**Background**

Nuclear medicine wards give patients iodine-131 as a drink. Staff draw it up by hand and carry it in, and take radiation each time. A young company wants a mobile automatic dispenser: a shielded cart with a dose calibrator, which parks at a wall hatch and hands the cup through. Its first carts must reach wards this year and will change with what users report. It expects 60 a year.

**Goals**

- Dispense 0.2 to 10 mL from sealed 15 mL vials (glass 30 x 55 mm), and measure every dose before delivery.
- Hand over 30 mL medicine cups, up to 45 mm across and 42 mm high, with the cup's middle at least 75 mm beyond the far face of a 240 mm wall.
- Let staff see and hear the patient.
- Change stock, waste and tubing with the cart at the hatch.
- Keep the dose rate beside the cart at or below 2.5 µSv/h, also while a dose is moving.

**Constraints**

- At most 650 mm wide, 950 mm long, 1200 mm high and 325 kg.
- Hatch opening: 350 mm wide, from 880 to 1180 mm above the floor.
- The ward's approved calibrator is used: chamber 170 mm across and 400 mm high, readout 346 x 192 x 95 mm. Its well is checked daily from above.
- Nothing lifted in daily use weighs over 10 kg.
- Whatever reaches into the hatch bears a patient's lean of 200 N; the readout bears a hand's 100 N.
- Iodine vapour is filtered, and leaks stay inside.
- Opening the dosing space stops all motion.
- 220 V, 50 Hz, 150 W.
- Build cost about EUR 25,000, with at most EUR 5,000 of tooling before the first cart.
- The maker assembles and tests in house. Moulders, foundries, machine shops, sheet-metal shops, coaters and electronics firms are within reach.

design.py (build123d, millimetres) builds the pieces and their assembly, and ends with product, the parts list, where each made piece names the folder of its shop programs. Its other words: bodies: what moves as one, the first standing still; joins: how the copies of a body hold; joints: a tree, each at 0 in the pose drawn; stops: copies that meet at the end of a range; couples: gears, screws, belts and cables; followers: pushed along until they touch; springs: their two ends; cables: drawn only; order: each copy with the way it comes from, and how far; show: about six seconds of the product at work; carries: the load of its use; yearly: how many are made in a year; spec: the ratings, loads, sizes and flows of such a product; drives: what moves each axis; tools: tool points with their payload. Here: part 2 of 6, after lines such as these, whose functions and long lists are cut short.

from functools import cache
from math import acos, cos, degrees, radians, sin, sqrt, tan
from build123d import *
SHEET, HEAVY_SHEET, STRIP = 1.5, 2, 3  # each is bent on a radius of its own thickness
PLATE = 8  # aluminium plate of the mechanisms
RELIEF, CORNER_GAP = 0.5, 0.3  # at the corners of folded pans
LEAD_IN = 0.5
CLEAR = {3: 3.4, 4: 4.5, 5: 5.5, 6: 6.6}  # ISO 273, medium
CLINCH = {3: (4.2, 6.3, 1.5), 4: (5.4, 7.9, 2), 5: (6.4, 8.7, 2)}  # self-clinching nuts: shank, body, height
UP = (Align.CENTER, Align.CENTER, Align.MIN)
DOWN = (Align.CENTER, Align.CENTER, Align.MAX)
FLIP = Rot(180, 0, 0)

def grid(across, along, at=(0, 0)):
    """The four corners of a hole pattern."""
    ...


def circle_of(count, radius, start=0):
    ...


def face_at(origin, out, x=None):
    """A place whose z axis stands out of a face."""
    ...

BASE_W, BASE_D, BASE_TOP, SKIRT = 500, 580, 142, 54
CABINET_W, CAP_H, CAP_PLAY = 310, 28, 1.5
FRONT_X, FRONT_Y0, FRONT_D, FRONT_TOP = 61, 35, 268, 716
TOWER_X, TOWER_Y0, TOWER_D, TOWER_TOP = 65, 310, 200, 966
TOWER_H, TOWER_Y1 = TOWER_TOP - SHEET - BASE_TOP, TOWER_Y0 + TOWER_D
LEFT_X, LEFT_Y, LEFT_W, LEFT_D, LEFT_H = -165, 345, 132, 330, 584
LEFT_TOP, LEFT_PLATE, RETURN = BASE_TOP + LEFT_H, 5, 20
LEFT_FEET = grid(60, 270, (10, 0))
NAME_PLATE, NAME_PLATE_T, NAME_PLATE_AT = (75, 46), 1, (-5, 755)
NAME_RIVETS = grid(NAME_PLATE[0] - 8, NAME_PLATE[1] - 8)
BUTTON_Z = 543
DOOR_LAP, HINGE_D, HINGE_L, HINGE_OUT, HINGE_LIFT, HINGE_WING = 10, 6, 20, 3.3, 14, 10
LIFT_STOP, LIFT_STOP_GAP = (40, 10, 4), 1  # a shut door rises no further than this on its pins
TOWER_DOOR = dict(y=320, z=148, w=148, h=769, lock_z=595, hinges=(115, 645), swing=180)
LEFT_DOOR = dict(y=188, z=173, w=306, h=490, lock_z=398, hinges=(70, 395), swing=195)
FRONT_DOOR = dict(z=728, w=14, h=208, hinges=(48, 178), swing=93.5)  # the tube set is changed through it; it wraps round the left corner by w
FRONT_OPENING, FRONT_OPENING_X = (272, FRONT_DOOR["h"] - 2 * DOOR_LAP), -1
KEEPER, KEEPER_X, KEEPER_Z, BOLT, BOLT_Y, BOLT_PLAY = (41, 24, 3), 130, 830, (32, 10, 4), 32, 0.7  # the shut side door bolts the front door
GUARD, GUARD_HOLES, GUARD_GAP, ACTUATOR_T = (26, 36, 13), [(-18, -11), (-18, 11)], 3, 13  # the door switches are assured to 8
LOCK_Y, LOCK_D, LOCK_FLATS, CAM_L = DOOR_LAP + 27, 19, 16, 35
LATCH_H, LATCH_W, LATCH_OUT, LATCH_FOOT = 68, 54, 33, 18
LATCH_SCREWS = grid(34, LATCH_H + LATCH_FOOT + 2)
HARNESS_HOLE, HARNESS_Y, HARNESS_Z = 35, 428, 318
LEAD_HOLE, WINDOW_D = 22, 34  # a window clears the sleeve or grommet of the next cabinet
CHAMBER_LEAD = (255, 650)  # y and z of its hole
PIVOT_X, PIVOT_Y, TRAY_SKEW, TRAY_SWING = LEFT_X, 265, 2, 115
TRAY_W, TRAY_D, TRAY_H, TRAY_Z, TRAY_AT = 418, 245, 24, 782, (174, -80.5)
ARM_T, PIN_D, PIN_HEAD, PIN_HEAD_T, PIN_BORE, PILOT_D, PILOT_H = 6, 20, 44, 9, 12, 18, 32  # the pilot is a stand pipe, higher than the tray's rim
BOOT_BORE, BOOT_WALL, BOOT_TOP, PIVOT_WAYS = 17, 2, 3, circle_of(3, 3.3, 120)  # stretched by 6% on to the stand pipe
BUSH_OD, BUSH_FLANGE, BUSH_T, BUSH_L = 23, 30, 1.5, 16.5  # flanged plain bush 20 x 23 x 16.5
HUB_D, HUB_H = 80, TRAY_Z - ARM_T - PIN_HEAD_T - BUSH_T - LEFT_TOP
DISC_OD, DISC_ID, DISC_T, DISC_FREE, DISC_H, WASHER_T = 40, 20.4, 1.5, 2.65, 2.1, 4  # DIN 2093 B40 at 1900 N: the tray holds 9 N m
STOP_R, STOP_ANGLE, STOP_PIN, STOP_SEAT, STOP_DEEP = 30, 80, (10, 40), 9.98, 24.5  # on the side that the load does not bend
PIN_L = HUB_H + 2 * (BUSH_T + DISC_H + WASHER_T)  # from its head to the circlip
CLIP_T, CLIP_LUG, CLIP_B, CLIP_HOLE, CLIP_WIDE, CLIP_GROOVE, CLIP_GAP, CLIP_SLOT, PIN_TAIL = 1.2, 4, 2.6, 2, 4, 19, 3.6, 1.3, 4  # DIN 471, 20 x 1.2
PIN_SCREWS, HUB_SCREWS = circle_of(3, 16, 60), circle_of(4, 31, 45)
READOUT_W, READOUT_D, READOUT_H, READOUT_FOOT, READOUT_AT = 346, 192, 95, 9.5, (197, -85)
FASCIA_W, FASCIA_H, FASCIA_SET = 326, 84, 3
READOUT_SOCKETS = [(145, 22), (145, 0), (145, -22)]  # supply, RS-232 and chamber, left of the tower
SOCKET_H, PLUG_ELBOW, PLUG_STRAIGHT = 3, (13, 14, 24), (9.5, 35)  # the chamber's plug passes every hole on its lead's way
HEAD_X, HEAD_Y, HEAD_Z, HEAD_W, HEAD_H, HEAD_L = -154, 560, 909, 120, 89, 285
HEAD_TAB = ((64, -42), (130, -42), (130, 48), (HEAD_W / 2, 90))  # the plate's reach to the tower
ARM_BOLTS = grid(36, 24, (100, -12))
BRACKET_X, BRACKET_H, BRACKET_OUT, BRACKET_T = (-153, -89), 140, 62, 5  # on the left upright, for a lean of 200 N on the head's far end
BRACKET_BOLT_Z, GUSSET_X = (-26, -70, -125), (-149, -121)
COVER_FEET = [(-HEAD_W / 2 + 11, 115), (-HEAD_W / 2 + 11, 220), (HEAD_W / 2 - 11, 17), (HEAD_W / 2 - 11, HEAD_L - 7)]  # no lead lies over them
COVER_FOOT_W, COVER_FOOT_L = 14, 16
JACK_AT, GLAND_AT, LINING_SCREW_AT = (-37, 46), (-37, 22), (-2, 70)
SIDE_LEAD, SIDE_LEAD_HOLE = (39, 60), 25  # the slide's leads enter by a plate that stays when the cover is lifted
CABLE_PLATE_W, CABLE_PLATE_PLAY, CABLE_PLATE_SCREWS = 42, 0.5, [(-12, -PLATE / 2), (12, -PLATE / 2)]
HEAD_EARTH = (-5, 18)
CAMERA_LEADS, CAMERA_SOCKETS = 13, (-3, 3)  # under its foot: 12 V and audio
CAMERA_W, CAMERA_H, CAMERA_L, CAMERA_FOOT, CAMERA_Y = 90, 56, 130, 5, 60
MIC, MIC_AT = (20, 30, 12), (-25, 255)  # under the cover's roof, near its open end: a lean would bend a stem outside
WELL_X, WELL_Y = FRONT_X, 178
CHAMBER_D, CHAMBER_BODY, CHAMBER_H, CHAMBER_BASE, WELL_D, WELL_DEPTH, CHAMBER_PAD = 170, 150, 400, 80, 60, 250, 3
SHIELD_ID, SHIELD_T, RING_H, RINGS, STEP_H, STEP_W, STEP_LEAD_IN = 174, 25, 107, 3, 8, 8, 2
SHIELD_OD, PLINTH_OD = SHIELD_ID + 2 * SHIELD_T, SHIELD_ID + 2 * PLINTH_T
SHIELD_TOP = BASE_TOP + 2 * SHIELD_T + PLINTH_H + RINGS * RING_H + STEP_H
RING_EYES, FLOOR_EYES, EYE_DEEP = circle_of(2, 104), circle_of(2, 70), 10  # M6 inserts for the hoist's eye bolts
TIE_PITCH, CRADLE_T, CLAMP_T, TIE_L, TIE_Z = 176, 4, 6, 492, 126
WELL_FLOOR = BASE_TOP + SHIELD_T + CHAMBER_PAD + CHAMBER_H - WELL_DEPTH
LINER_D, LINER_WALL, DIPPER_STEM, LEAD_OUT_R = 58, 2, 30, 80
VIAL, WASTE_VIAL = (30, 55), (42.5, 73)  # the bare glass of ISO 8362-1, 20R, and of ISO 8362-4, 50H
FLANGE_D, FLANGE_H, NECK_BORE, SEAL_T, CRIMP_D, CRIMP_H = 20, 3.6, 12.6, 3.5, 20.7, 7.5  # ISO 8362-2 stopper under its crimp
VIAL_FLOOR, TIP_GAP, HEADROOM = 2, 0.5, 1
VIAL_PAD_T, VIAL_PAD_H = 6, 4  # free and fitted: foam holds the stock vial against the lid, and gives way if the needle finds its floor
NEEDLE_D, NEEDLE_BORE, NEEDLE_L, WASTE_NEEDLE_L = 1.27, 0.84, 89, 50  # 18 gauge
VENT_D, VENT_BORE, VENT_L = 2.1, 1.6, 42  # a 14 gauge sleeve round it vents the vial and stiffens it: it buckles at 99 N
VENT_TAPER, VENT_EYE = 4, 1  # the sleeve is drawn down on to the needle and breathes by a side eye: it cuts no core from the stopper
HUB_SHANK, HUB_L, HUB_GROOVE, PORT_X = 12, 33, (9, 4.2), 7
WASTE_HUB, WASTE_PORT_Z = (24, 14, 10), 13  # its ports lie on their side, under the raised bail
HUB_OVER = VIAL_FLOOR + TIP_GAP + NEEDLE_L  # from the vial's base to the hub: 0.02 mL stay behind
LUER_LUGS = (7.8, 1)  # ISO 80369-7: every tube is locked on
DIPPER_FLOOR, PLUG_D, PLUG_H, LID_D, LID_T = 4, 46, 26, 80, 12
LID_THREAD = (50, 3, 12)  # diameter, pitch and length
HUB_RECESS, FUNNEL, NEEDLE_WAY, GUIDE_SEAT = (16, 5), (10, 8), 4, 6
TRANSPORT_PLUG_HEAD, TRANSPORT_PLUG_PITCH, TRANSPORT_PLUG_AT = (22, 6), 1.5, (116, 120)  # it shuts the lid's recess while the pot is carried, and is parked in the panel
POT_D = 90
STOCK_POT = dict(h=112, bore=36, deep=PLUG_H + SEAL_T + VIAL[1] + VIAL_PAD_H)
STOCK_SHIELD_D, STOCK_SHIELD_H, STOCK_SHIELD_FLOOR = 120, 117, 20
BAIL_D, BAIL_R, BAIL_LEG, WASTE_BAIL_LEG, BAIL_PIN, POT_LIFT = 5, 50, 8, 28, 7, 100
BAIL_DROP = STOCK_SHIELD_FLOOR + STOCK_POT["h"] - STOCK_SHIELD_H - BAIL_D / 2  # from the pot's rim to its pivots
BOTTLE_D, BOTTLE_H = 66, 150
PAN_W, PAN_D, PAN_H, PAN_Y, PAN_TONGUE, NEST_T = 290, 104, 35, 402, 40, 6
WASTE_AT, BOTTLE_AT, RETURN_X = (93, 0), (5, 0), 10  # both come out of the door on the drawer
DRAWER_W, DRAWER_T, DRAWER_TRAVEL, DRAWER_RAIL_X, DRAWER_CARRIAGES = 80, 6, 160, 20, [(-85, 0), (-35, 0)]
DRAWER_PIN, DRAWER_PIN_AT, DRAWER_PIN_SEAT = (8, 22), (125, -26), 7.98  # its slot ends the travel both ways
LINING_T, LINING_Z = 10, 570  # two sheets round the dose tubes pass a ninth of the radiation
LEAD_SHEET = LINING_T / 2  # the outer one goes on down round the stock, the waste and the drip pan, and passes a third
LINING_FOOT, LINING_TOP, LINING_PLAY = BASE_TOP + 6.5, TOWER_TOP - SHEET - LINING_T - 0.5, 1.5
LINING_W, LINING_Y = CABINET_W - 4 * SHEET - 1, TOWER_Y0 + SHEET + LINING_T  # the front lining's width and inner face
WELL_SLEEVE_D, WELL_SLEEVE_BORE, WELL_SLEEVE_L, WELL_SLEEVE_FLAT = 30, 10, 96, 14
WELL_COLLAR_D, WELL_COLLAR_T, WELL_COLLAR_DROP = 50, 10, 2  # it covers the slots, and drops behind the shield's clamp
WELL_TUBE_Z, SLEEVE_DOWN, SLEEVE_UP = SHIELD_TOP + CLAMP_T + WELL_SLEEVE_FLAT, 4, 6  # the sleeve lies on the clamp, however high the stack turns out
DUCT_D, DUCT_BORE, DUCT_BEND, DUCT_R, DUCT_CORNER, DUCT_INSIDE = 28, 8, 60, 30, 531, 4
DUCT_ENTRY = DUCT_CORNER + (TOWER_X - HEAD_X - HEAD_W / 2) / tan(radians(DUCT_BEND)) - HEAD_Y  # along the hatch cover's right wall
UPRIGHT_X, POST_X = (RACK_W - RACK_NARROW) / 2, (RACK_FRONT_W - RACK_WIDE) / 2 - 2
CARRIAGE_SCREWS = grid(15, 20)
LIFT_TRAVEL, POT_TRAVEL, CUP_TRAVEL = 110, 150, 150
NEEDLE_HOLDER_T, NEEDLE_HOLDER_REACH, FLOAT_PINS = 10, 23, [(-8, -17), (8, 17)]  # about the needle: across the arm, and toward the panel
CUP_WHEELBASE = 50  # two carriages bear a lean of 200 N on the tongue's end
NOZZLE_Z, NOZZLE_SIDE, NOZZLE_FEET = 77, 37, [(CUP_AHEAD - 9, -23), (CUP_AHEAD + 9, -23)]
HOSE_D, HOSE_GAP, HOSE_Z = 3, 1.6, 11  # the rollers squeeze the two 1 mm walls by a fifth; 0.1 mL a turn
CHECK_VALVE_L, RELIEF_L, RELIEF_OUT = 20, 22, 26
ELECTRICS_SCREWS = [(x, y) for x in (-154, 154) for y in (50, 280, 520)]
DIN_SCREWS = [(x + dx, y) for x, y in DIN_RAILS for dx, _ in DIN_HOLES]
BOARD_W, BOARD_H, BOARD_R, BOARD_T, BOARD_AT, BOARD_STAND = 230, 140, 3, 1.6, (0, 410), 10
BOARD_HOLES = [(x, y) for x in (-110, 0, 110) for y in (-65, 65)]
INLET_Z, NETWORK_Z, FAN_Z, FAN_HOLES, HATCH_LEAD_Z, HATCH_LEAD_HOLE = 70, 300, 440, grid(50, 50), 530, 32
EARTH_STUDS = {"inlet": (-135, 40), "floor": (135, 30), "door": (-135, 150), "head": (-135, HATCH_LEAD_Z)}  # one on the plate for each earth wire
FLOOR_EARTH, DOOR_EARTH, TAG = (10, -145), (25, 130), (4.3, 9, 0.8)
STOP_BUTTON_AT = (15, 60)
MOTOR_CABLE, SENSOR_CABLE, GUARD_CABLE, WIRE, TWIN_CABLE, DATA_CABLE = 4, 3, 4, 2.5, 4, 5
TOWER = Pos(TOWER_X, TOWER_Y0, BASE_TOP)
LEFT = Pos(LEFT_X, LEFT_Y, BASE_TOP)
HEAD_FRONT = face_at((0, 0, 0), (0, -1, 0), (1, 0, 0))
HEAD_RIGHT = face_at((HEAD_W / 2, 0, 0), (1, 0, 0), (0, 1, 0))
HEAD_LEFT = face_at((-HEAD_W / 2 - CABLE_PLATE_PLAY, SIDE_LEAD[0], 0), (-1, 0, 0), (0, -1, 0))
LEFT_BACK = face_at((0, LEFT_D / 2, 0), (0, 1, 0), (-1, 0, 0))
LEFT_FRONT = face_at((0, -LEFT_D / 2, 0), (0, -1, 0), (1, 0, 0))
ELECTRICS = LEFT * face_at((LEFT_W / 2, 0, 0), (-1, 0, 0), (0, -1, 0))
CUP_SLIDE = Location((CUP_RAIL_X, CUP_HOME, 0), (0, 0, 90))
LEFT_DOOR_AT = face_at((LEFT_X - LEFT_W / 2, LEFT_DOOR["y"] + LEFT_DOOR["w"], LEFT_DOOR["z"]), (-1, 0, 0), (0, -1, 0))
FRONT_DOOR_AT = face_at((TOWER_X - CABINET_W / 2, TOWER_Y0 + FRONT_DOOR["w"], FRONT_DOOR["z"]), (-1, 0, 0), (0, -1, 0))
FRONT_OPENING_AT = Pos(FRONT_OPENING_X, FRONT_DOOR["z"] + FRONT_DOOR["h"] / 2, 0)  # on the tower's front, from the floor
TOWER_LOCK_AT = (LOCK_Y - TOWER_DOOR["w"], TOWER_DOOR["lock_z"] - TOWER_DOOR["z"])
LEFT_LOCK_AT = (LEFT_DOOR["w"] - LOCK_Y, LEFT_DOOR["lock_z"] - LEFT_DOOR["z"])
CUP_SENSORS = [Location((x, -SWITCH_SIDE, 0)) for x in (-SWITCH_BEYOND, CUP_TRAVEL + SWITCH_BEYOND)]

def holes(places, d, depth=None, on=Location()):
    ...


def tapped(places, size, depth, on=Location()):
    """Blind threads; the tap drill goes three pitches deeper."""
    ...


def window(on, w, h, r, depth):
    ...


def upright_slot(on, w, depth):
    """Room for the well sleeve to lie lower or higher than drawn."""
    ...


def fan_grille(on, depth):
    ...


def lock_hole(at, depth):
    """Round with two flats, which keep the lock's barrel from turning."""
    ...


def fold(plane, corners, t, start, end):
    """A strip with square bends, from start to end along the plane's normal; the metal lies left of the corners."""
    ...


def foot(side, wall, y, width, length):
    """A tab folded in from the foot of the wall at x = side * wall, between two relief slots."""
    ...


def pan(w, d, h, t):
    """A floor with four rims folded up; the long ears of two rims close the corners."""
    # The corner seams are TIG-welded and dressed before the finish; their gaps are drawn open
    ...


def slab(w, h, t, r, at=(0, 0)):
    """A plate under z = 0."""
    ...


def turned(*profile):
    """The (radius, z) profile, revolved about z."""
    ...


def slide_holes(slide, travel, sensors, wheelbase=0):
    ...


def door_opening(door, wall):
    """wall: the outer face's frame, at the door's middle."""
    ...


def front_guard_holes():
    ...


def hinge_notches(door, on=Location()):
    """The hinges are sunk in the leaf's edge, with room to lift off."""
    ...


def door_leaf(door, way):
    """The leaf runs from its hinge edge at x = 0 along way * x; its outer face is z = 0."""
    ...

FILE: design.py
def make_front_door():
    """As wide as the tower and tucked under its cap, it is the face that carries the name plate."""
    x, t, low = CABINET_W / 2, HEAVY_SHEET, FRONT_DOOR["z"] - BASE_TOP
    with BuildPart() as door:
        fold(Plane.XY, [(-x - t, FRONT_DOOR["w"]), (-x - t, -t), (x - SHEET, -t)], t, low, low + FRONT_DOOR["h"])
        hinge_notches(FRONT_DOOR, TOWER.inverse() * FRONT_DOOR_AT * Pos(0, 0, t))
        holes(NAME_RIVETS, 2.3, t, HEAD_FRONT * Pos(*NAME_PLATE_AT, t))
    return door.part


def make_door_keeper():
    """Welded edge-on inside the front door; x runs into the tower."""
    length, height, t = KEEPER
    with BuildPart() as keeper:
        slab(length, height, t, 1, (length / 2, 0))
        window(Pos(BOLT_Y + BOLT_PLAY - BOLT[2] / 2, 0, 0), 2 * BOLT[2], BOLT[1] + 4, 1, t)
    return keeper.part


def make_door_bolt():
    """Welded edge-on inside the side door, whose last 8 mm of swing push it through the keeper."""
    length, height, t = BOLT
    with BuildPart() as bolt:
        with BuildSketch() as outline:
            Rectangle(length, height, align=(Align.MIN, Align.CENTER))
            chamfer(outline.vertices().group_by(Axis.X)[-1], 2.5)
        extrude(amount=t / 2, both=True)
    return bolt.part


def make_guard_switch():
    """It senses along x."""
    with BuildPart() as switch:
        Box(*GUARD, align=(Align.MAX, Align.CENTER, Align.MIN))
        holes(GUARD_HOLES, CLEAR[4])
    return switch.part


def make_actuator():
    with BuildPart() as actuator:
        Box(ACTUATOR_T, *GUARD[1:], align=(Align.MIN, Align.CENTER, Align.MIN))
    return actuator.part


def make_tower_door():
    with BuildPart() as door:
        door_leaf(TOWER_DOOR, -1)
        holes([TOWER_LOCK_AT], LOCK_D + 1)
        holes(LATCH_SCREWS, CLINCH[4][0], on=Pos(*TOWER_LOCK_AT, 0))
    return door.part


def make_left_door():
    with BuildPart() as door:
        door_leaf(LEFT_DOOR, 1)
        lock_hole(Pos(*LEFT_LOCK_AT, 0), HEAVY_SHEET)
        holes([DOOR_EARTH], CLEAR[4])
        with BuildSketch():  # air inlet
            with Locations((LEFT_DOOR["w"] / 2, 70)), GridLocations(70, 10, 3, 6):
                SlotOverall(58, 4)
        extrude(amount=-HEAVY_SHEET, mode=Mode.SUBTRACT)
    return door.part


def make_lift_stop():
    """Welded inside a door, under the top of its opening: only an open door lifts off."""
    with BuildPart() as stop:
        slab(*LIFT_STOP, 1)
    return stop.part


def make_latch_bracket():
    t, y, rim = HEAVY_SHEET, LATCH_H / 2, LATCH_H / 2 + LATCH_FOOT
    with BuildPart() as bracket:
        fold(Plane.YZ, [(rim, t), (y, t), (y, LATCH_OUT), (-y, LATCH_OUT), (-y, t), (-rim, t)], t, -LATCH_W / 2, LATCH_W / 2)
        lock_hole(Pos(0, 0, LATCH_OUT), t)
        holes(LATCH_SCREWS, CLEAR[4])
    return bracket.part


def make_left_shell():
    x, y = LEFT_W / 2, LEFT_D / 2
    with BuildPart() as shell:
        fold(Plane.XY, [(x, y - RETURN), (x, y), (-x, y), (-x, -y), (x, -y), (x, RETURN - y)], SHEET, 0, LEFT_H)
        door_opening(LEFT_DOOR, LEFT.inverse() * LEFT_DOOR_AT * Pos(LEFT_DOOR["w"] / 2, LEFT_DOOR["h"] / 2, 0))
        holes([(0, BUTTON_Z)], 19.2, SHEET, LEFT_FRONT)
        holes(ELECTRICS_SCREWS, CLINCH[4][0], SHEET, LEFT.inverse() * ELECTRICS * Pos(0, 0, SHEET))
        window(LEFT_BACK * Pos(0, INLET_Z, 0), 27.8, 47.8, 1, SHEET)  # IEC C14 inlet
        holes([(-20, INLET_Z), (20, INLET_Z)], CLEAR[3], SHEET, LEFT_BACK)
        holes([(0, NETWORK_Z)], 22.3, SHEET, LEFT_BACK)
        holes([(25, HATCH_LEAD_Z)], HATCH_LEAD_HOLE, SHEET, LEFT_BACK)
        holes(FAN_HOLES, CLEAR[4], SHEET, LEFT_BACK * Pos(0, FAN_Z, 0))
        fan_grille(LEFT_BACK * Pos(0, FAN_Z, 0), SHEET)
    return shell.part


def left_bulkhead():
    slab(LEFT_W - 2 * SHEET - 0.4, LEFT_D - 2 * SHEET - 0.4, LEFT_PLATE, 2)


def make_left_top():
    with BuildPart() as top:
        left_bulkhead()
        holes([(0, PIVOT_Y - LEFT_Y)], DISC_OD + 4)
        holes(HUB_SCREWS, CLEAR[5], on=Pos(0, PIVOT_Y - LEFT_Y, 0))
        holes([STOP_BUTTON_AT], 22.3)
    return top.part


def make_left_floor():
    with BuildPart() as floor:
        left_bulkhead()
        window(Location(), 90, 230, 15, LEFT_PLATE)
        holes(LEFT_FEET, 5)
        holes([FLOOR_EARTH], 4)
    return floor.part


def make_electrics_plate():
    with BuildPart() as plate:
        slab(LEFT_D - 4, LEFT_H, HEAVY_SHEET, 2, (0, LEFT_H / 2))
        holes(ELECTRICS_SCREWS, CLEAR[4])
        holes([*DIN_SCREWS, *EARTH_STUDS.values()], CLINCH[4][0])
        holes(BOARD_HOLES, CLINCH[3][0], on=Pos(*BOARD_AT, 0))
        holes([(LEFT_Y - HARNESS_Y, HARNESS_Z - BASE_TOP)], HARNESS_HOLE)
        holes([(LEFT_Y - CHAMBER_LEAD[0], CHAMBER_LEAD[1] - BASE_TOP)], LEAD_HOLE)
    return plate.part


# ================================================================ tray and readout
def make_tray():
    with BuildPart() as tray:
        pan(TRAY_W, TRAY_D, TRAY_H, SHEET)
        holes(PIN_SCREWS, CLEAR[5], on=Pos(-TRAY_AT[0], -TRAY_AT[1], 0))
        holes([(-TRAY_AT[0], -TRAY_AT[1])], PILOT_D + 0.6)
    return tray.part


def make_tray_arm():
    with BuildPart() as arm:
        with BuildSketch():
            with BuildLine():
                FilletPolyline((-35, 40), (-35, -46), (300, -150), (330, -90), (50, 40), radius=8, close=True)
            make_face()
            with BuildLine() as way:  # the stop pin runs in this notch
                arc = CenterArc((0, 0), STOP_R, STOP_ANGLE, TRAY_SWING)
            SlotArc(way.wire(), STOP_PIN[0] + 0.2, mode=Mode.SUBTRACT)
            Polygon(arc @ 0, 3 * (arc @ 0), 3 * (arc @ 0.5), 3 * (arc @ 1), arc @ 1, arc @ 0.5, align=None, mode=Mode.SUBTRACT)
        extrude(amount=-ARM_T)
        holes(PIN_SCREWS, CLEAR[5])
        holes([(0, 0)], PILOT_D + 0.3)
    return arm.part


def make_pivot_hub():
    r, b, c = HUB_D / 2, BUSH_OD / 2, LEAD_IN
    with BuildPart() as hub:
        turned((b + c, 0), (r - 1, 0), (r, 1), (r, HUB_H - 1), (r - 1, HUB_H), (b + c, HUB_H), (b, HUB_H - c), (b, c))
        tapped([(x, -y) for x, y in HUB_SCREWS], 5, 13, FLIP)
        holes(circle_of(1, STOP_R, STOP_ANGLE), STOP_SEAT, STOP_DEEP, Pos(0, 0, HUB_H))
    return hub.part


def make_pivot_pin():
    """Hollow: the readout's cables rise through it."""
    r, h, p, b, c = PIN_D / 2 - 0.03, PIN_HEAD / 2, PILOT_D / 2, PIN_BORE / 2, LEAD_IN
    top, end = PIN_HEAD_T + PILOT_H, -PIN_L - PIN_TAIL
    with BuildPart() as pin:
        turned((b + 1, top), (p - c, top), (p, top - c), (p, PIN_HEAD_T), (h - c, PIN_HEAD_T), (h, PIN_HEAD_T - c), (h, 0), (r, 0),
               (r, end + 1), (r - 1, end), (b + 1, end), (b, end + 1), (b, top - 1))
        with Locations((0, 0, -PIN_L - CLIP_T)):
            Cylinder(PIN_D, CLIP_SLOT, align=UP, mode=Mode.SUBTRACT)
            Cylinder(CLIP_GROOVE / 2, CLIP_SLOT, align=UP)
        holes([(0, 0)], PIN_BORE)
        holes(PIN_SCREWS, 5, PIN_HEAD_T, Pos(0, 0, PIN_HEAD_T))
    return pin.part


def make_pivot_boot():
    """It grips the stand pipe and the three cables, and stands on the tray's floor."""
    r, top = BOOT_BORE / 2, PILOT_H - ARM_T - SHEET
    with BuildPart() as boot:
        turned((r, 0), (r + BOOT_WALL, 0), (r + BOOT_WALL, top + BOOT_TOP - 1), (r + BOOT_WALL - 1, top + BOOT_TOP), (0, top + BOOT_TOP), (0, top), (r, top))
        for at, d in zip(PIVOT_WAYS, (TWIN_CABLE, TWIN_CABLE, DATA_CABLE)):
            holes([at], d)
    return boot.part


def readout_half():
    """The case above its seam, open at both ends; the flanks lean in from 12 above the seam."""
    x, z = READOUT_W / 2, READOUT_H / 2
    with BuildSketch(Plane.XZ) as section:
        with BuildLine():
            Polyline((-x, 0), (x, 0), (x, 12), (x - 5, z), (5 - x, z), (-x, 12), close=True)
        make_face()
        fillet(section.vertices().group_by(Axis.Y)[-1], 5)
        Rectangle(FASCIA_W, FASCIA_H, mode=Mode.SUBTRACT)
    extrude(section.sketch, amount=READOUT_D / 2, both=True)


def make_readout_lid():
    top = Pos(0, 0, READOUT_H / 2)
    with BuildPart() as lid:
        readout_half()
        window(top * Pos(0, -48, 0), 190, 66, 2, 0.6)  # field for the nuclide table
        with Locations(top * Pos(-120, 0, 0), top * Pos(120, 0, 0)):  # styling lines
            Box(1, READOUT_D, 1.2, mode=Mode.SUBTRACT)
        with BuildSketch(Plane(top * Pos(0, 48, 0))):
            with GridLocations(11.5, 1, 17, 1):
                SlotOverall(44, 3, rotation=90)
        extrude(amount=-8, mode=Mode.SUBTRACT)
    return lid.part


def make_readout_floor():
    with BuildPart() as floor:
        readout_half()
        with Locations((0, 0, READOUT_H / 2)), GridLocations(280, 140, 2, 2):
            Cone(11, 9, READOUT_FOOT, align=UP)
    return floor.part


DISPLAYS = [(-76, 13, 82, 29), (-107, -24, 28, 17)]  # middle and size
YELLOW_KEYS = [(-24, 13, 11, 29), (-10, 9, 13, 21), (-82, -25, 14, 15)] + [
    (97 + 17 * i, -7 + 15.5 * j, 15.5, 14) for i in (-1, 0, 1) for j in (-1, 0, 1) if (i, j) != (0, 1)]
GREY_KEYS = [(-66 + 14 * k, -25, 12.5, 13) for k in range(5)] + [(97, 8.5, 15.5, 14)]
LAMPS = [(-8, 24), (-64, -12)]


def make_readout_fascia():
    with BuildPart() as fascia:
        Box(FASCIA_W, FASCIA_H, 3, align=DOWN)
        for x, y, w, h in DISPLAYS:
            window(Pos(x, y, 0), w, h, 1, 1.5)
    return fascia.part


def keys(fields, z0, z1):
    with BuildSketch(Plane.XY.offset(z0)) as tops:
        for x, y, w, h in fields:
            with Locations((x, y)):
                RectangleRounded(w, h, 1)
    extrude(tops.sketch, amount=z1 - z0)


def make_readout_displays():
    with BuildPart() as glass:
        keys(DISPLAYS, -1.5, -0.5)
        with Locations(*LAMPS):
            Cylinder(2.5, 1.5, align=UP)
    return glass.part


def make_readout_yellow_keys():
    with BuildPart() as pad:
        keys(YELLOW_KEYS, 0, 1.2)
    return pad.part


def make_readout_grey_keys():
    with BuildPart() as pad:
        keys(GREY_KEYS, 0, 1.2)
    return pad.part


def make_readout_back():
    with BuildPart() as back:
        Box(FASCIA_W, FASCIA_H, 3, align=DOWN)
        with Locations(*READOUT_SOCKETS):
            Cylinder(7, SOCKET_H, align=UP)
    return back.part


def make_readout_plugs():
    """The two elbow leads are threaded down the pivot by their bare ends, after the chamber's plug has come up."""
    d, h, reach = PLUG_ELBOW
    with BuildPart() as plugs:
        with Locations((0, 0, SOCKET_H)):
            with Locations(*READOUT_SOCKETS[:2]):
                Cylinder(d / 2, h, align=UP)
                with Locations(face_at((0, 0, h / 2), (1, 0, 0))):
                    Cylinder(4, reach, align=UP)
            with Locations(READOUT_SOCKETS[2]):
                Cylinder(PLUG_STRAIGHT[0] / 2, PLUG_STRAIGHT[1], align=UP)
    return plugs.part


# ================================================================ hatch head
def make_arm_bracket():
    with BuildPart() as bracket:
        fold(Plane.YZ, [(BRACKET_OUT, 0), (0, 0), (0, -BRACKET_H)], BRACKET_T, *BRACKET_X)
        holes([(-UPRIGHT_X, z) for z in BRACKET_BOLT_Z], CLEAR[6], on=HEAD_FRONT)
        holes(ARM_BOLTS, CLEAR[5], BRACKET_T, Pos(HEAD_X - TOWER_X, HEAD_Y - TOWER_Y1 - SHEET, 0))
    return bracket.part


def make_gusset():
    """x runs out from the bracket's upright leg, y up to its top."""
    out, down, snipe = BRACKET_OUT - BRACKET_T - 2, BRACKET_H - BRACKET_T - 3, 2 * BRACKET_T
    with BuildPart() as gusset:
        with BuildSketch():
            Polygon((0, -snipe), (0, -down), (snipe, -down), (out, -snipe), (out, 0), (snipe, 0), align=None)
        extrude(amount=BRACKET_T / 2, both=True)
    return gusset.part


def make_arm_plate():
    x, left = HEAD_W / 2, -HEAD_W / 2 - CABLE_PLATE_PLAY
    with BuildPart() as plate:
        with BuildSketch():
            with BuildLine():
                FilletPolyline((left, 0), (HEAD_TAB[0][0], 0), *HEAD_TAB, (x, HEAD_L), (left, HEAD_L), radius=2, close=True)
            make_face()
        extrude(amount=-PLATE)
        slide_holes(CUP_SLIDE, CUP_TRAVEL, CUP_SENSORS, CUP_WHEELBASE)
        holes(NOZZLE_FEET, 3, on=CUP_SLIDE)
        holes(ARM_BOLTS, 5)
        holes(COVER_FEET, CLEAR[3])
        holes([HEAD_EARTH], 4)
        tapped(CABLE_PLATE_SCREWS, 3, 8, HEAD_LEFT)
    return plate.part


def make_cable_plate():
    top = SIDE_LEAD[1] + CABLE_PLATE_W / 2
    with BuildPart() as plate:
        slab(CABLE_PLATE_W, top + PLATE, HEAVY_SHEET, 3, (0, (top - PLATE) / 2))
        holes([(0, SIDE_LEAD[1])], SIDE_LEAD_HOLE)
        holes(CABLE_PLATE_SCREWS, CLEAR[3])
    return plate.part


def make_hatch_cover():
    x, inset = HEAD_W / 2, 2 * SHEET + RELIEF
    with BuildPart() as cover:
        fold(Plane.XZ, [(x, 0), (x, HEAD_H), (-x, HEAD_H), (-x, 0)], SHEET, -HEAD_L, -inset)
        fold(Plane.YZ, [(HEAD_L, HEAD_H), (0, HEAD_H), (0, 0)], SHEET, inset - x, x - inset)
        with Locations((0, SHEET / 2, 0)):
            Box(HEAD_W, SHEET, HEAD_H - inset, align=UP)
        with Locations((x - SHEET / 2, inset, 0), (SHEET / 2 - x, inset, 0)):
            Box(SHEET, 2 * (inset - SHEET - CORNER_GAP), HEAD_H - inset, align=UP)
        for at in COVER_FEET:
            foot(1 if at[0] > 0 else -1, x, at[1], COVER_FOOT_W, COVER_FOOT_L)
        holes(COVER_FEET, CLINCH[3][0], SHEET, Pos(0, 0, SHEET))
        holes([JACK_AT], 8.2, SHEET, HEAD_FRONT)
        holes([GLAND_AT], 12.3, SHEET, HEAD_FRONT)
        holes([LINING_SCREW_AT], CLEAR[4], SHEET, HEAD_FRONT)
        holes([(0, CAMERA_Y)], CLEAR[6], SHEET, Pos(0, 0, HEAD_H))
        holes([(0, CAMERA_Y + CAMERA_LEADS)], 14, SHEET, Pos(0, 0, HEAD_H))
        # Two slots, open at the foot: the cover lifts off the dose duct and the slide's leads
        window(HEAD_RIGHT * Pos(DUCT_ENTRY + 0.5, 0, 0), DUCT_D + 8, 2 * DUCT_D + 2, 12, SHEET)
        window(HEAD_LEFT * Pos(0, 0, -CABLE_PLATE_PLAY), SIDE_LEAD_HOLE + 6, 2 * SIDE_LEAD[1] + SIDE_LEAD_HOLE + 6, 12, SHEET)
    return cover.part

def make_camera():
    with BuildPart() as camera:
        with Locations((0, 0, CAMERA_FOOT + CAMERA_H / 2)):
            Box(CAMERA_W, CAMERA_L, CAMERA_H)
        fillet(camera.edges().filter_by(Axis.Y), 13)
        fillet(camera.edges().filter_by(Plane.XZ), 6)
        with BuildSketch(Plane.XY.offset(CAMERA_FOOT + 43)):  # the seam between its shells
            Rectangle(CAMERA_W + 2, CAMERA_L + 2)
            RectangleRounded(CAMERA_W - 1.6, CAMERA_L - 1.6, 5.2, mode=Mode.SUBTRACT)
        extrude(amount=0.8, mode=Mode.SUBTRACT)
        with Locations((0, 0, CAMERA_FOOT + 34)):  # the ribs along its flanks
            Box(CAMERA_W + 9, CAMERA_L - 24, 18)
        chamfer(camera.edges().filter_by(lambda e: abs(e.center().X) > CAMERA_W / 2 + 4), 4)
        Cylinder(22, CAMERA_FOOT, align=UP)
        with Locations((0, 0, CAMERA_FOOT + CAMERA_H)):
            Cylinder(11, 1.5, align=UP)  # call button
        holes([(0, 0)], 6.35, 9, FLIP)  # 1/4-20 UNC
        holes([(x, -CAMERA_LEADS) for x in CAMERA_SOCKETS], TWIN_CABLE, 2, FLIP)
        holes([(0, CAMERA_FOOT + 22)], 6, 4, face_at((0, -CAMERA_L / 2, 0), (0, -1, 0), (1, 0, 0)))
        holes([(0, 0)], 32, 3, face_at((0, CAMERA_L / 2, CAMERA_FOOT + CAMERA_H / 2), (0, 1, 0)))
    return camera.part


def make_camera_lens():
    with BuildPart() as lens:
        Cylinder(16, 2.5, align=UP)
    return lens.part


def make_microphone():
    """Its mouth faces the patient."""
    with BuildPart() as microphone:
        slab(*MIC, 3)
        holes([(0, -MIC[2] / 2)], 6, 1, face_at((0, MIC[1] / 2, 0), (0, 1, 0), (-1, 0, 0)))
    return microphone.part


# ================================================================ hinges and locks
def hinge_socket(hand):
    """The fixed half, with its pin; the wall lies at -x."""
    with BuildPart() as half:
        Cylinder(HINGE_D / 2, HINGE_L, align=DOWN)
        fillet(half.edges().group_by(Axis.Z)[0], 2)
        with Locations((-HINGE_OUT / 2, 0, 0)):
            Box(HINGE_OUT, 4, HINGE_L - 3, align=DOWN)
        with Locations((SHEET / 2 - HINGE_OUT, hand * HINGE_WING / 2, 0)):
            Box(SHEET, HINGE_WING, HINGE_L - 3, align=DOWN)
        Cylinder(HINGE_D / 4, HINGE_LIFT, align=UP)
    return half.part


def hinge_knuckle(hand):
    with BuildPart() as half:
        Cylinder(HINGE_D / 2, HINGE_L, align=UP)
        fillet(half.edges().group_by(Axis.Z)[-1], 2)
        with Locations(((HEAVY_SHEET - HINGE_OUT) / 2, -hand * HINGE_WING / 2, 4)):
            Box(HINGE_OUT - HEAVY_SHEET, HINGE_WING, HINGE_L - 7, align=UP)
        Cylinder(HINGE_D / 4 + 0.05, HINGE_LIFT + 1, align=UP, mode=Mode.SUBTRACT)
    return half.part


DOOR_GRIP = HEAVY_SHEET + SHEET + 0.5  # door, wall, and room for their coats
TOWER_GRIP, LEFT_GRIP = LATCH_OUT + DOOR_GRIP, 12  # length of each lock behind its head
CAM_SQUARE, CAM_WASHER = 7, (4.3, 9, 0.8)


def lock_barrel(length):
    with BuildPart() as barrel:
        Cylinder(LOCK_D / 2, length, align=DOWN)
        Box(LOCK_D, LOCK_FLATS, 2 * length, mode=Mode.INTERSECT)
        turned((0, 0), (11.5, 0), (11.5, 1.5), (10.5, 2.5), (0, 2.5))
        holes([(0, 0)], 13.1)
    return barrel.part


def lock_plug(length, knob):
    with BuildPart() as plug:
        with Locations((0, 0, 2.5)):
            Cylinder(6.5, length + 2.7, align=DOWN)
            if knob:
                Cylinder(10, 14, align=UP)
                fillet(plug.edges().group_by(Axis.Z)[-1], 4)
        with Locations((0, 0, 2.5 + 14 * knob)):
            Box(7.7, 2.2, 16, align=DOWN, mode=Mode.SUBTRACT)  # keyway
        with Locations((0, 0, -length - 0.2)):
            Box(CAM_SQUARE, CAM_SQUARE, 1.8, align=DOWN)
        holes([(0, 0)], 4, 9, Pos(0, 0, -length - 2) * FLIP)
    return plug.part


def lock_cam(crank):
    """The tongue; crank brings its tip forward to the wall."""
    with BuildPart() as cam:
        Cylinder(8, 2, align=DOWN)
        with Locations((9, 0, 0)):
            Box(18, 16, 2, align=DOWN)
        with Locations((17, 0, crank)):
            Box(2, 16, crank + 2, align=DOWN)
        with Locations(((16 + CAM_L) / 2, 0, crank)):
            Box(CAM_L - 16, 16, 2, align=DOWN)
        fillet(cam.edges().filter_by(Axis.Z).group_by(Axis.X)[-1], 4)
        Box(CAM_SQUARE + 0.1, CAM_SQUARE + 0.1, 6, mode=Mode.SUBTRACT)
    return cam.part


def make_key():
    """The blade points to -z from the shoulder; it lies flat in the x-z plane."""
    with BuildPart() as key:
        with BuildSketch(Plane.XZ):
            with Locations((0, -5)):
                Rectangle(7.5, 22)
            with Locations(*[(4.2, -z) for z in (4, 7, 10, 13)]):
                RegularPolygon(1.5, 4, mode=Mode.SUBTRACT)
        extrude(amount=1, both=True)
    return key.part


def make_key_bow():
    with BuildPart() as bow:
        with Locations(Location((0, 0, 19), (90, 0, 0))):
            Cylinder(13.2, 4)
            fillet(bow.edges().filter_by(GeomType.CIRCLE), 1.5)
        with Locations((0, 0, 6)):
            Box(30, 6, 3, align=DOWN, mode=Mode.SUBTRACT)
        holes([(0, 0)], 5, on=face_at((0, 0, 27), (0, 1, 0)))
    return bow.part


def make_key_ring():
    with BuildPart() as ring:
        Torus(12, 0.8)
    return ring.part


# ================================================================ calibrator and lead
def step_radii():
    """Inside and outside of the lead, and the two flanks of its stepped joint."""
    middle = SHIELD_ID / 2 + STEP_W
    return SHIELD_ID / 2, SHIELD_OD / 2, middle - 0.2, middle + 0.2


def spigot(z):
    """The step on top of a casting, from outside in; its chamfer leads the next one on."""
    inner, _, r, _ = step_radii()
    return (r, z), (r, z + STEP_H - STEP_LEAD_IN), (r - STEP_LEAD_IN, z + STEP_H), (inner, z + STEP_H)


def step_recess():
    """The step under a casting, from inside out."""
    *_, r = step_radii()
    return (r, STEP_H + 0.3), (r, STEP_LEAD_IN), (r + STEP_LEAD_IN, 0)


def make_lead_floor():
    with BuildPart() as disc:
        turned((0, 0), (PLINTH_OD / 2, 0), (PLINTH_OD / 2, SHIELD_T), *spigot(SHIELD_T), (SHIELD_ID / 2, SHIELD_T), (0, SHIELD_T))
        holes(FLOOR_EYES, 6, EYE_DEEP, Pos(0, 0, SHIELD_T))
    return disc.part


def lead_ring(outside, h, eyes=()):
    with BuildPart() as ring:
        turned(*step_recess(), (outside / 2, 0), (outside / 2, h), *spigot(h), (SHIELD_ID / 2, STEP_H + 0.3))
        for eye in eyes:
            holes([eye], 6, EYE_DEEP, Pos(0, 0, h))
    return ring.part


def make_lead_roof():
    _, outer, *_ = step_radii()
    with BuildPart() as disc:
        turned(*step_recess(), (outer, 0), (outer, SHIELD_T + STEP_H), (WELL_D / 2, SHIELD_T + STEP_H), (WELL_D / 2, STEP_H + 0.3))
        holes([(-LEAD_OUT_R, 0)], 12)
    return disc.part


def make_well_cap():
    sleeve, r = WELL_TUBE_Z - SHIELD_TOP, WELL_SLEEVE_D / 2 + 1.5
    room = sleeve + r + 0.5
    top = room + SHIELD_T
    with BuildPart() as lid:
        turned((45, 0), (62, 0), (62, top), (15, top), (15, top + 10), (20, top + 15), (0, top + 15), (0, room), (45, room))
        with BuildSketch(Plane.XZ):  # it stands astride the well sleeve
            SlotCenterToCenter(2 * sleeve, 2 * r, rotation=90)
        extrude(amount=-70, mode=Mode.SUBTRACT)
    return lid.part


def make_well_sleeve():
    """It runs along z from the front lining's inner face to the well; y is up."""
    collar = LINING_Y - (FRONT_Y0 + FRONT_D - SHEET) + 0.5
    with BuildPart() as sleeve:
        with BuildSketch():
            Circle(WELL_SLEEVE_D / 2)
            with Locations((0, -WELL_SLEEVE_FLAT)):
                Rectangle(WELL_SLEEVE_D, WELL_SLEEVE_D, align=(Align.CENTER, Align.MIN), mode=Mode.INTERSECT)
        extrude(amount=WELL_SLEEVE_L)
        with BuildSketch(Plane.XY.offset(collar)):
            Circle(WELL_COLLAR_D / 2)
            with Locations((0, -WELL_SLEEVE_FLAT - WELL_COLLAR_DROP)):
                Rectangle(WELL_COLLAR_D, WELL_COLLAR_D, align=(Align.CENTER, Align.MIN), mode=Mode.INTERSECT)
        extrude(amount=WELL_COLLAR_T)
        holes([(0, 0)], WELL_SLEEVE_BORE)
    return sleeve.part


def eared_ring(inside, outside, t):
    with BuildPart() as ring:
        with BuildSketch() as outline:
            Circle(outside / 2)
            with PolarLocations(TIE_PITCH / 2 ** 0.5 - 10, 4, 45):
                SlotCenterToCenter(20, 22)
            fillet(outline.vertices().filter_by(lambda v: abs(Vector(v).length - outside / 2) < 0.01 and abs(v.Y) > 1), 3)
            Circle(inside / 2, mode=Mode.SUBTRACT)
        extrude(amount=t)
        holes(grid(TIE_PITCH, TIE_PITCH), CLEAR[6])
    return ring.part


def make_shield_cradle():
    return eared_ring(PLINTH_OD + 1, SHIELD_OD, CRADLE_T)


def make_shield_clamp():
    return eared_ring(SHIELD_OD - 44, SHIELD_OD, CLAMP_T)


def make_chamber_pad():
    with BuildPart() as pad:
        Cylinder(SHIELD_ID / 2 - 0.3, CHAMBER_PAD, align=UP)
        holes([(0, 0)], 100)
    return pad.part


def make_chamber_base():
    """Holds the electrometer, the high-voltage supply and their processor."""
    with BuildPart() as base:
        Cylinder(CHAMBER_D / 2, CHAMBER_BASE, align=UP)
        with Locations((0, 0, 4)):
            Cylinder(CHAMBER_D / 2 - 3, CHAMBER_BASE - 8, align=UP, mode=Mode.SUBTRACT)
        with BuildSketch(Plane.XZ):  # service windows
            with Locations((0, CHAMBER_BASE / 2)):
                RectangleRounded(80, CHAMBER_BASE - 20, 5)
        extrude(amount=CHAMBER_D, both=True, mode=Mode.SUBTRACT)
        with Locations((-LEAD_OUT_R, 0, CHAMBER_BASE)):
            Cylinder(4.5, 10, align=UP)  # socket
    return base.part


def make_electrometer():
    with BuildPart() as module:
        with Locations((-45, 0, 0)):
            Box(22, 60, 60, align=UP)  # screening can
        with Locations((50, 0, 0)):
            Box(8, 80, 64, align=UP)  # high-voltage board
        Box(100, 30, 2, align=UP)
    return module.part


def make_chamber():
    h = CHAMBER_H - CHAMBER_BASE
    with BuildPart() as chamber:
        turned((0, 0), (CHAMBER_BODY / 2, 0), (CHAMBER_BODY / 2, h), (WELL_D / 2, h), (WELL_D / 2, h - WELL_DEPTH), (0, h - WELL_DEPTH))
    return chamber.part


def make_well_liner():
    r, low = LINER_D / 2, WELL_FLOOR + LINER_WALL - SHIELD_TOP
    with BuildPart() as liner:
        turned((0, low), (r, low), (r, 0), (42, 0), (42, 3), (r - LINER_WALL, 3), (r - LINER_WALL, low + LINER_WALL), (0, low + LINER_WALL))
    return liner.part


def make_dipper():
    r, top = LINER_D / 2 - LINER_WALL - 0.5, SHIELD_TOP - WELL_FLOOR + 10
    with BuildPart() as dipper:
        turned((r - 2, DIPPER_STEM), (r, DIPPER_STEM), (r, top - 3), (r + 12, top - 3), (r + 12, top), (r - 2, top))
        with Locations((0, -r, 0)):  # a strap of that tube is the handle
            Box(26, r, top, align=UP, mode=Mode.INTERSECT)
        floor = DIPPER_STEM + DIPPER_FLOOR
        turned((0, 0), (6, 0), (6, DIPPER_STEM), (r, DIPPER_STEM), (r, floor + 36), (VIAL[0] / 2 + 0.3, floor + 36), (VIAL[0] / 2 + 0.3, floor), (0, floor))
    return dipper.part


def make_needle_guide():
    """Sits on the calibrator vial's crimp, and sets the needle's depth."""
    r, h, c = 14, GUIDE_SEAT + HUB_OVER - VIAL[1] - SEAL_T, LEAD_IN
    seat, way = CRIMP_D / 2 + 0.25, NEEDLE_WAY / 2
    with BuildPart() as guide:
        turned((seat + c, 0), (r - c, 0), (r, c), (r, h - c), (r - c, h), (way + 1, h), (way, h - 1), (way, GUIDE_SEAT), (seat, GUIDE_SEAT), (seat, c))
    return guide.part


def make_stock_shield():
    """Stays on the table, and takes the pot that the stock is carried in."""
    r, bore, h = STOCK_SHIELD_D / 2, POT_D / 2 + 0.3, STOCK_SHIELD_H
    with BuildPart() as shield:
        turned((0, 0), (r - 2, 0), (r, 2), (r, h - 3), (r - 3, h), (bore + 2, h), (bore, h - 4), (bore, STOCK_SHIELD_FLOOR), (0, STOCK_SHIELD_FLOOR))
    return shield.part


def lead_pot(h, bore, deep):
    r, mouth, thread, thread_end = POT_D / 2, PLUG_D / 2 + 0.3, LID_THREAD[0] / 2, h - LID_THREAD[2] - 0.5
    with BuildPart() as pot:
        turned((0, 0), (r - 2, 0), (r, 2), (r, h - 3), (r - 3, h), (thread, h), (thread, thread_end), (mouth, thread_end), (mouth, h - PLUG_H - 0.5),
               (bore / 2, h - PLUG_H - 0.5), (bore / 2, h - deep), (0, h - deep))
        for side in (-1, 1):  # eyes for the bail
            holes([(0, 0)], BAIL_D + 0.4, BAIL_PIN + 0.5, face_at((side * r, 0, h - BAIL_DROP), (side, 0, 0)))
    return pot.part


def make_bail(leg):
    """It turns about x, and lies toward -y."""
    end, bend = POT_D / 2 - BAIL_PIN, 4
    with BuildPart() as bail:
        with BuildLine() as wire:
            FilletPolyline((-end, 0), (-BAIL_R, 0), (-BAIL_R, -leg), radius=bend)
            CenterArc((0, -leg), BAIL_R, 180, 180)
            FilletPolyline((BAIL_R, -leg), (BAIL_R, 0), (end, 0), radius=bend)
        with BuildSketch(Plane.YZ.offset(-end)):
            Circle(BAIL_D / 2)
        sweep(path=wire.line)
    return bail.part


def make_pot_lid():
    """It screws into its pot. Its steel funnel finds a needle that is 4 off, the bore steadies it, and the hub lands in the recess."""
    r, way, recess, floor = LID_D / 2, NEEDLE_WAY / 2, HUB_RECESS[0] / 2, LID_T - HUB_RECESS[1]
    thread, length = LID_THREAD[0] / 2, LID_THREAD[2]
    with BuildPart() as lid:
        turned((way, -PLUG_H), (PLUG_D / 2 - 1, -PLUG_H), (PLUG_D / 2, 1 - PLUG_H), (PLUG_D / 2, -length), (thread, -length), (thread, 0), (r - 1, 0), (r, 1),
               (r, LID_T - 3), (r - 8, LID_T), (recess, LID_T), (recess, floor), (FUNNEL[0] / 2, floor), (way, floor - FUNNEL[1]))
    return lid.part


def make_transport_plug():
    """Fills the lid's recess and funnel with 18 of tungsten, which stop as much as the pot's wall."""
    (head, h), r, deep = TRANSPORT_PLUG_HEAD, HUB_RECESS[0] / 2, HUB_RECESS[1] - 0.5
    with BuildPart() as plug:
        turned((0, h), (head / 2 - LEAD_IN, h), (head / 2, h - LEAD_IN), (head / 2, 0), (r, 0), (r, -deep), (FUNNEL[0] / 2 - 0.3, -deep),
               (NEEDLE_WAY / 2 - 0.3, -deep - FUNNEL[1]), (0, -deep - FUNNEL[1]))
    return plug.part


def make_vial_sleeve():
    r, seat, h, c = STOCK_POT["bore"] / 2 - 0.3, VIAL[0] / 2 + 0.25, 44, LEAD_IN
    with BuildPart() as sleeve:
        turned((seat, 0), (r - c, 0), (r, c), (r, h - c), (r - c, h), (seat + c, h), (seat, h - c))
    return sleeve.part


def make_vial_pad():
    """Drawn free: the vial presses into it."""
    with BuildPart() as pad:
        Cylinder(VIAL[0] / 2 - 1, VIAL_PAD_T, align=UP)
    return pad.part


def vial(d, h, pointed):
    """pointed: the floor drains to the needle at 45 degrees."""
    r, inner, neck, bore, lip = d / 2, d / 2 - 1.2, 8.5, NECK_BORE / 2, h - FLANGE_H
    floor = [(inner, VIAL_FLOOR + inner - 1.5), (1.5, VIAL_FLOOR)] if pointed else [(inner, VIAL_FLOOR)]
    with BuildPart() as glass:
        turned((0, 0), (r - 1, 0), (r, 1), (r, h - 17), (neck, h - 10), (neck, lip), (FLANGE_D / 2, lip), (FLANGE_D / 2, h), (bore, h), (bore, h - 10), (inner, h - 18), *floor, (0, VIAL_FLOOR))
    return glass.part


def make_vial_seal():
    """z = 0 lies on the glass."""
    r, skirt, plug = CRIMP_D / 2, SEAL_T - CRIMP_H, NECK_BORE / 2 + 0.2
    with BuildPart() as seal:
        turned((0, SEAL_T), (r, SEAL_T), (r, skirt), (9, skirt), (9, -FLANGE_H), (FLANGE_D / 2, -FLANGE_H), (FLANGE_D / 2, 0), (plug, 0), (plug, -5), (4, -5), (4, 0), (0, 0))
        holes([(0, 0)], VENT_D - 0.06)  # as pierced
    return seal.part


def luer_ports(places, length):
    """Female 6% Luers with their lock lugs; each place lies on a mouth."""
    with Locations(*places):
        Cylinder(3, length, align=DOWN)
        Cylinder(LUER_LUGS[0] / 2, LUER_LUGS[1], align=DOWN)
    holes(places, 4, 7)


def cannula(length, *hub):
    """The needle in its vent sleeve, under a hub that is turned to the (radius, z) profile."""
    r, chamber = HUB_SHANK / 2, 3
    turned((0, -length), (NEEDLE_D / 2, -length), (NEEDLE_D / 2, -VENT_L - VENT_TAPER), (VENT_D / 2, -VENT_L), (VENT_D / 2, 0), (r - 0.3, 0), (r, 0.3), *hub)
    with Locations((0, 0, -VENT_L)):  # the way for the air
        add(ring(NEEDLE_D, VENT_BORE, VENT_L + chamber), mode=Mode.SUBTRACT)
    holes([(0, 0)], VENT_EYE, (VENT_D - NEEDLE_D) / 2 - 0.02, face_at((VENT_D / 2, 0, 2 * VENT_EYE - VENT_L), (1, 0, 0)))
    with Locations(Location((0, 0, NEEDLE_D / 2 - length), (0, 45, 0))):
        Box(4, 2, 2, align=DOWN, mode=Mode.SUBTRACT)  # the bevel


def hub_ways(length, cross):
    """Liquid passes from the port at -x down the needle, air from the port at +x down the sleeve round it."""
    holes([(0, 0)], NEEDLE_BORE, length + cross, Pos(0, 0, cross))
    with BuildSketch(Plane.XZ) as ways:
        with BuildLine():
            Polyline((0.5, cross), (-PORT_X, cross))
            Polyline((0.7, 2), (2.5, 2), (2.5, cross), (PORT_X, cross))
        trace(line_width=1)
    extrude(ways.sketch, amount=0.5, both=True, mode=Mode.SUBTRACT)


def make_twin_needle():
    r, root, groove = HUB_SHANK / 2, HUB_GROOVE[0] / 2, HUB_L - NEEDLE_HOLDER_T / 2
    low, high = groove - HUB_GROOVE[1] / 2, groove + HUB_GROOVE[1] / 2  # the thumb screw stands in this groove, and takes the piercing force
    with BuildPart() as needle:
        cannula(NEEDLE_L, (r, low), (root, low), (root, high), (r, high), (r, HUB_L), (12, HUB_L), (12, HUB_L + 4), (0, HUB_L + 4))
        ports = [Pos(side * PORT_X, 0, HUB_L + 12) for side in (-1, 1)]
        luer_ports(ports, 8)
        holes(ports, 2, 11)
        hub_ways(NEEDLE_L, HUB_L + 2)
    return needle.part


WASTE_PORTS = [face_at((side * PORT_X, WASTE_HUB[1] / 2 + 8, WASTE_PORT_Z), (0, 1, 0)) for side in (-1, 1)]


def make_waste_needle():
    with BuildPart() as needle:
        cannula(WASTE_NEEDLE_L, (HUB_SHANK / 2, WASTE_PORT_Z), (0, WASTE_PORT_Z))
        with Locations((0, 0, WASTE_PORT_Z)):
            Box(*WASTE_HUB)
        luer_ports(WASTE_PORTS, 8)
        holes(WASTE_PORTS, 2, WASTE_HUB[1] / 2 + 9)
        hub_ways(WASTE_NEEDLE_L, WASTE_PORT_Z)
    return needle.part


def make_vent_filter():
    with BuildPart() as cartridge:
        turned((0, -6), (2, -6), (2, 0), (3, 0), (6.5, 4), (6.5, 22), (2.5, 25), (2.5, 28), (0, 28))
    return cartridge.part


def luer_valve(length):
    """A male Luer below, a female one on top; the disc inside is left off"""
    turned((0, -6), (2, -6), (2, 0), (3, 0), (5, 2), (5, length - 10), (3, length - 8), (0, length - 8))
    luer_ports([Pos(0, 0, length)], 8)
    holes([(0, 0)], 2)


def make_check_valve():
    """Lets air in at valve 4, and no liquid out to the filter."""
    with BuildPart() as valve:
        luer_valve(CHECK_VALVE_L)
    return valve.part


RELIEF_PORT = face_at((RELIEF_OUT, 0, 7), (1, 0, 0))


def make_relief_valve():
    """Water passes straight through to valve 2; above 0.5 bar the branch opens, and returns it to the bottle."""
    with BuildPart() as valve:
        with Locations(RELIEF_PORT * Pos(0, 0, -8)):
            Cylinder(4.5, RELIEF_OUT - 8, align=DOWN)
        luer_valve(RELIEF_L)
        luer_ports([RELIEF_PORT], 8)
        holes([RELIEF_PORT], 2, RELIEF_OUT)
    return valve.part


def make_bottle():
    r = BOTTLE_D / 2
    with BuildPart() as bottle:
        turned((0, 0), (r - 3, 0), (r, 3), (r, BOTTLE_H - 40), (17, BOTTLE_H - 22), (17, BOTTLE_H - 8), (3, BOTTLE_H - 8), (3, BOTTLE_H), (1.5, BOTTLE_H),
               (1.5, BOTTLE_H - 10), (15, BOTTLE_H - 10), (15, BOTTLE_H - 23), (r - 1.5, BOTTLE_H - 41), (r - 1.5, 3), (0, 3))
        with Locations((RETURN_X, 0, BOTTLE_H)):
            Cylinder(3, 9, align=DOWN)
        holes([(RETURN_X, 0)], HOSE_D, 11, Pos(0, 0, BOTTLE_H))
    return bottle.part


def make_drip_pan():
    """A channel; its two ends are TIG-welded on all round, and it is tried with water."""
    x, y = PAN_W / 2 - SHEET, PAN_D / 2
    with BuildPart() as channel:
        fold(Plane.YZ, [(-y, PAN_H), (-y, 0), (y, 0), (y, PAN_H)], SHEET, -x, x)
    return channel.part


def make_pan_end():
    """Its tongue drops into a notch of the drawer."""
    with BuildPart() as end:
        with BuildSketch() as outline:
            Rectangle(PAN_D, PAN_H, align=(Align.CENTER, Align.MIN))
            fillet(outline.vertices().group_by(Axis.Y)[0], 2 * SHEET)
            RectangleRounded(PAN_TONGUE, 2 * (DRAWER_T - 1), 2)
        extrude(amount=SHEET)
    return end.part


def make_drawer():
    (x, y), d = DRAWER_PIN_AT, DRAWER_PIN[0]
    with BuildPart() as drawer:
        slab(PAN_W + 4, DRAWER_W, DRAWER_T, 6)
        for side in (-1, 1):
            window(Pos(side * (PAN_W / 2 + 3), 0, 0), 2 * (SHEET + 3.3), PAN_TONGUE + 0.6, 1, DRAWER_T)
        window(Pos(x - DRAWER_TRAVEL / 2, y, 0), DRAWER_TRAVEL + d, d + 3, 2, DRAWER_T)
        with Locations(*DRAWER_CARRIAGES), Locations(*CARRIAGE_SCREWS):
            CounterBoreHole(CLEAR[3] / 2, 3.25, 3)
    return drawer.part


def make_pot_nest():
    with BuildPart() as nest:
        slab(PAN_W - 4 * SHEET, PAN_D - 4 * SHEET, NEST_T, 8)
        for at, d in ((WASTE_AT, POT_D), (BOTTLE_AT, BOTTLE_D)):
            holes([at], d + 1)
    return nest.part


def lead_sheet(left, right, low=LINING_FOOT, high=LINING_TOP, lap=0, r=2):
    """A lining under z = 0, which is its bonded face; y is the height over the floor. The inner sheet is narrower by lap on each side."""
    slab(right - left, high - low, LEAD_SHEET, r, ((left + right) / 2, (low + high) / 2))
    slab(right - left - 2 * lap, high - LINING_Z, LINING_T, r, ((left + right) / 2, (LINING_Z + high) / 2))


def make_front_lining():
    with BuildPart() as sheet:
        lead_sheet(-LINING_W / 2, LINING_W / 2, lap=LINING_W / 2 - (CABINET_W / 2 - SHEET - LINING_T))
        window(FRONT_OPENING_AT, *FRONT_OPENING, 6, LINING_T)
        holes(front_guard_holes(), CLEAR[4])
        upright_slot(Pos(WELL_X - TOWER_X, WELL_TUBE_Z, 0), WINDOW_D - 2, LINING_T)
    return sheet.part
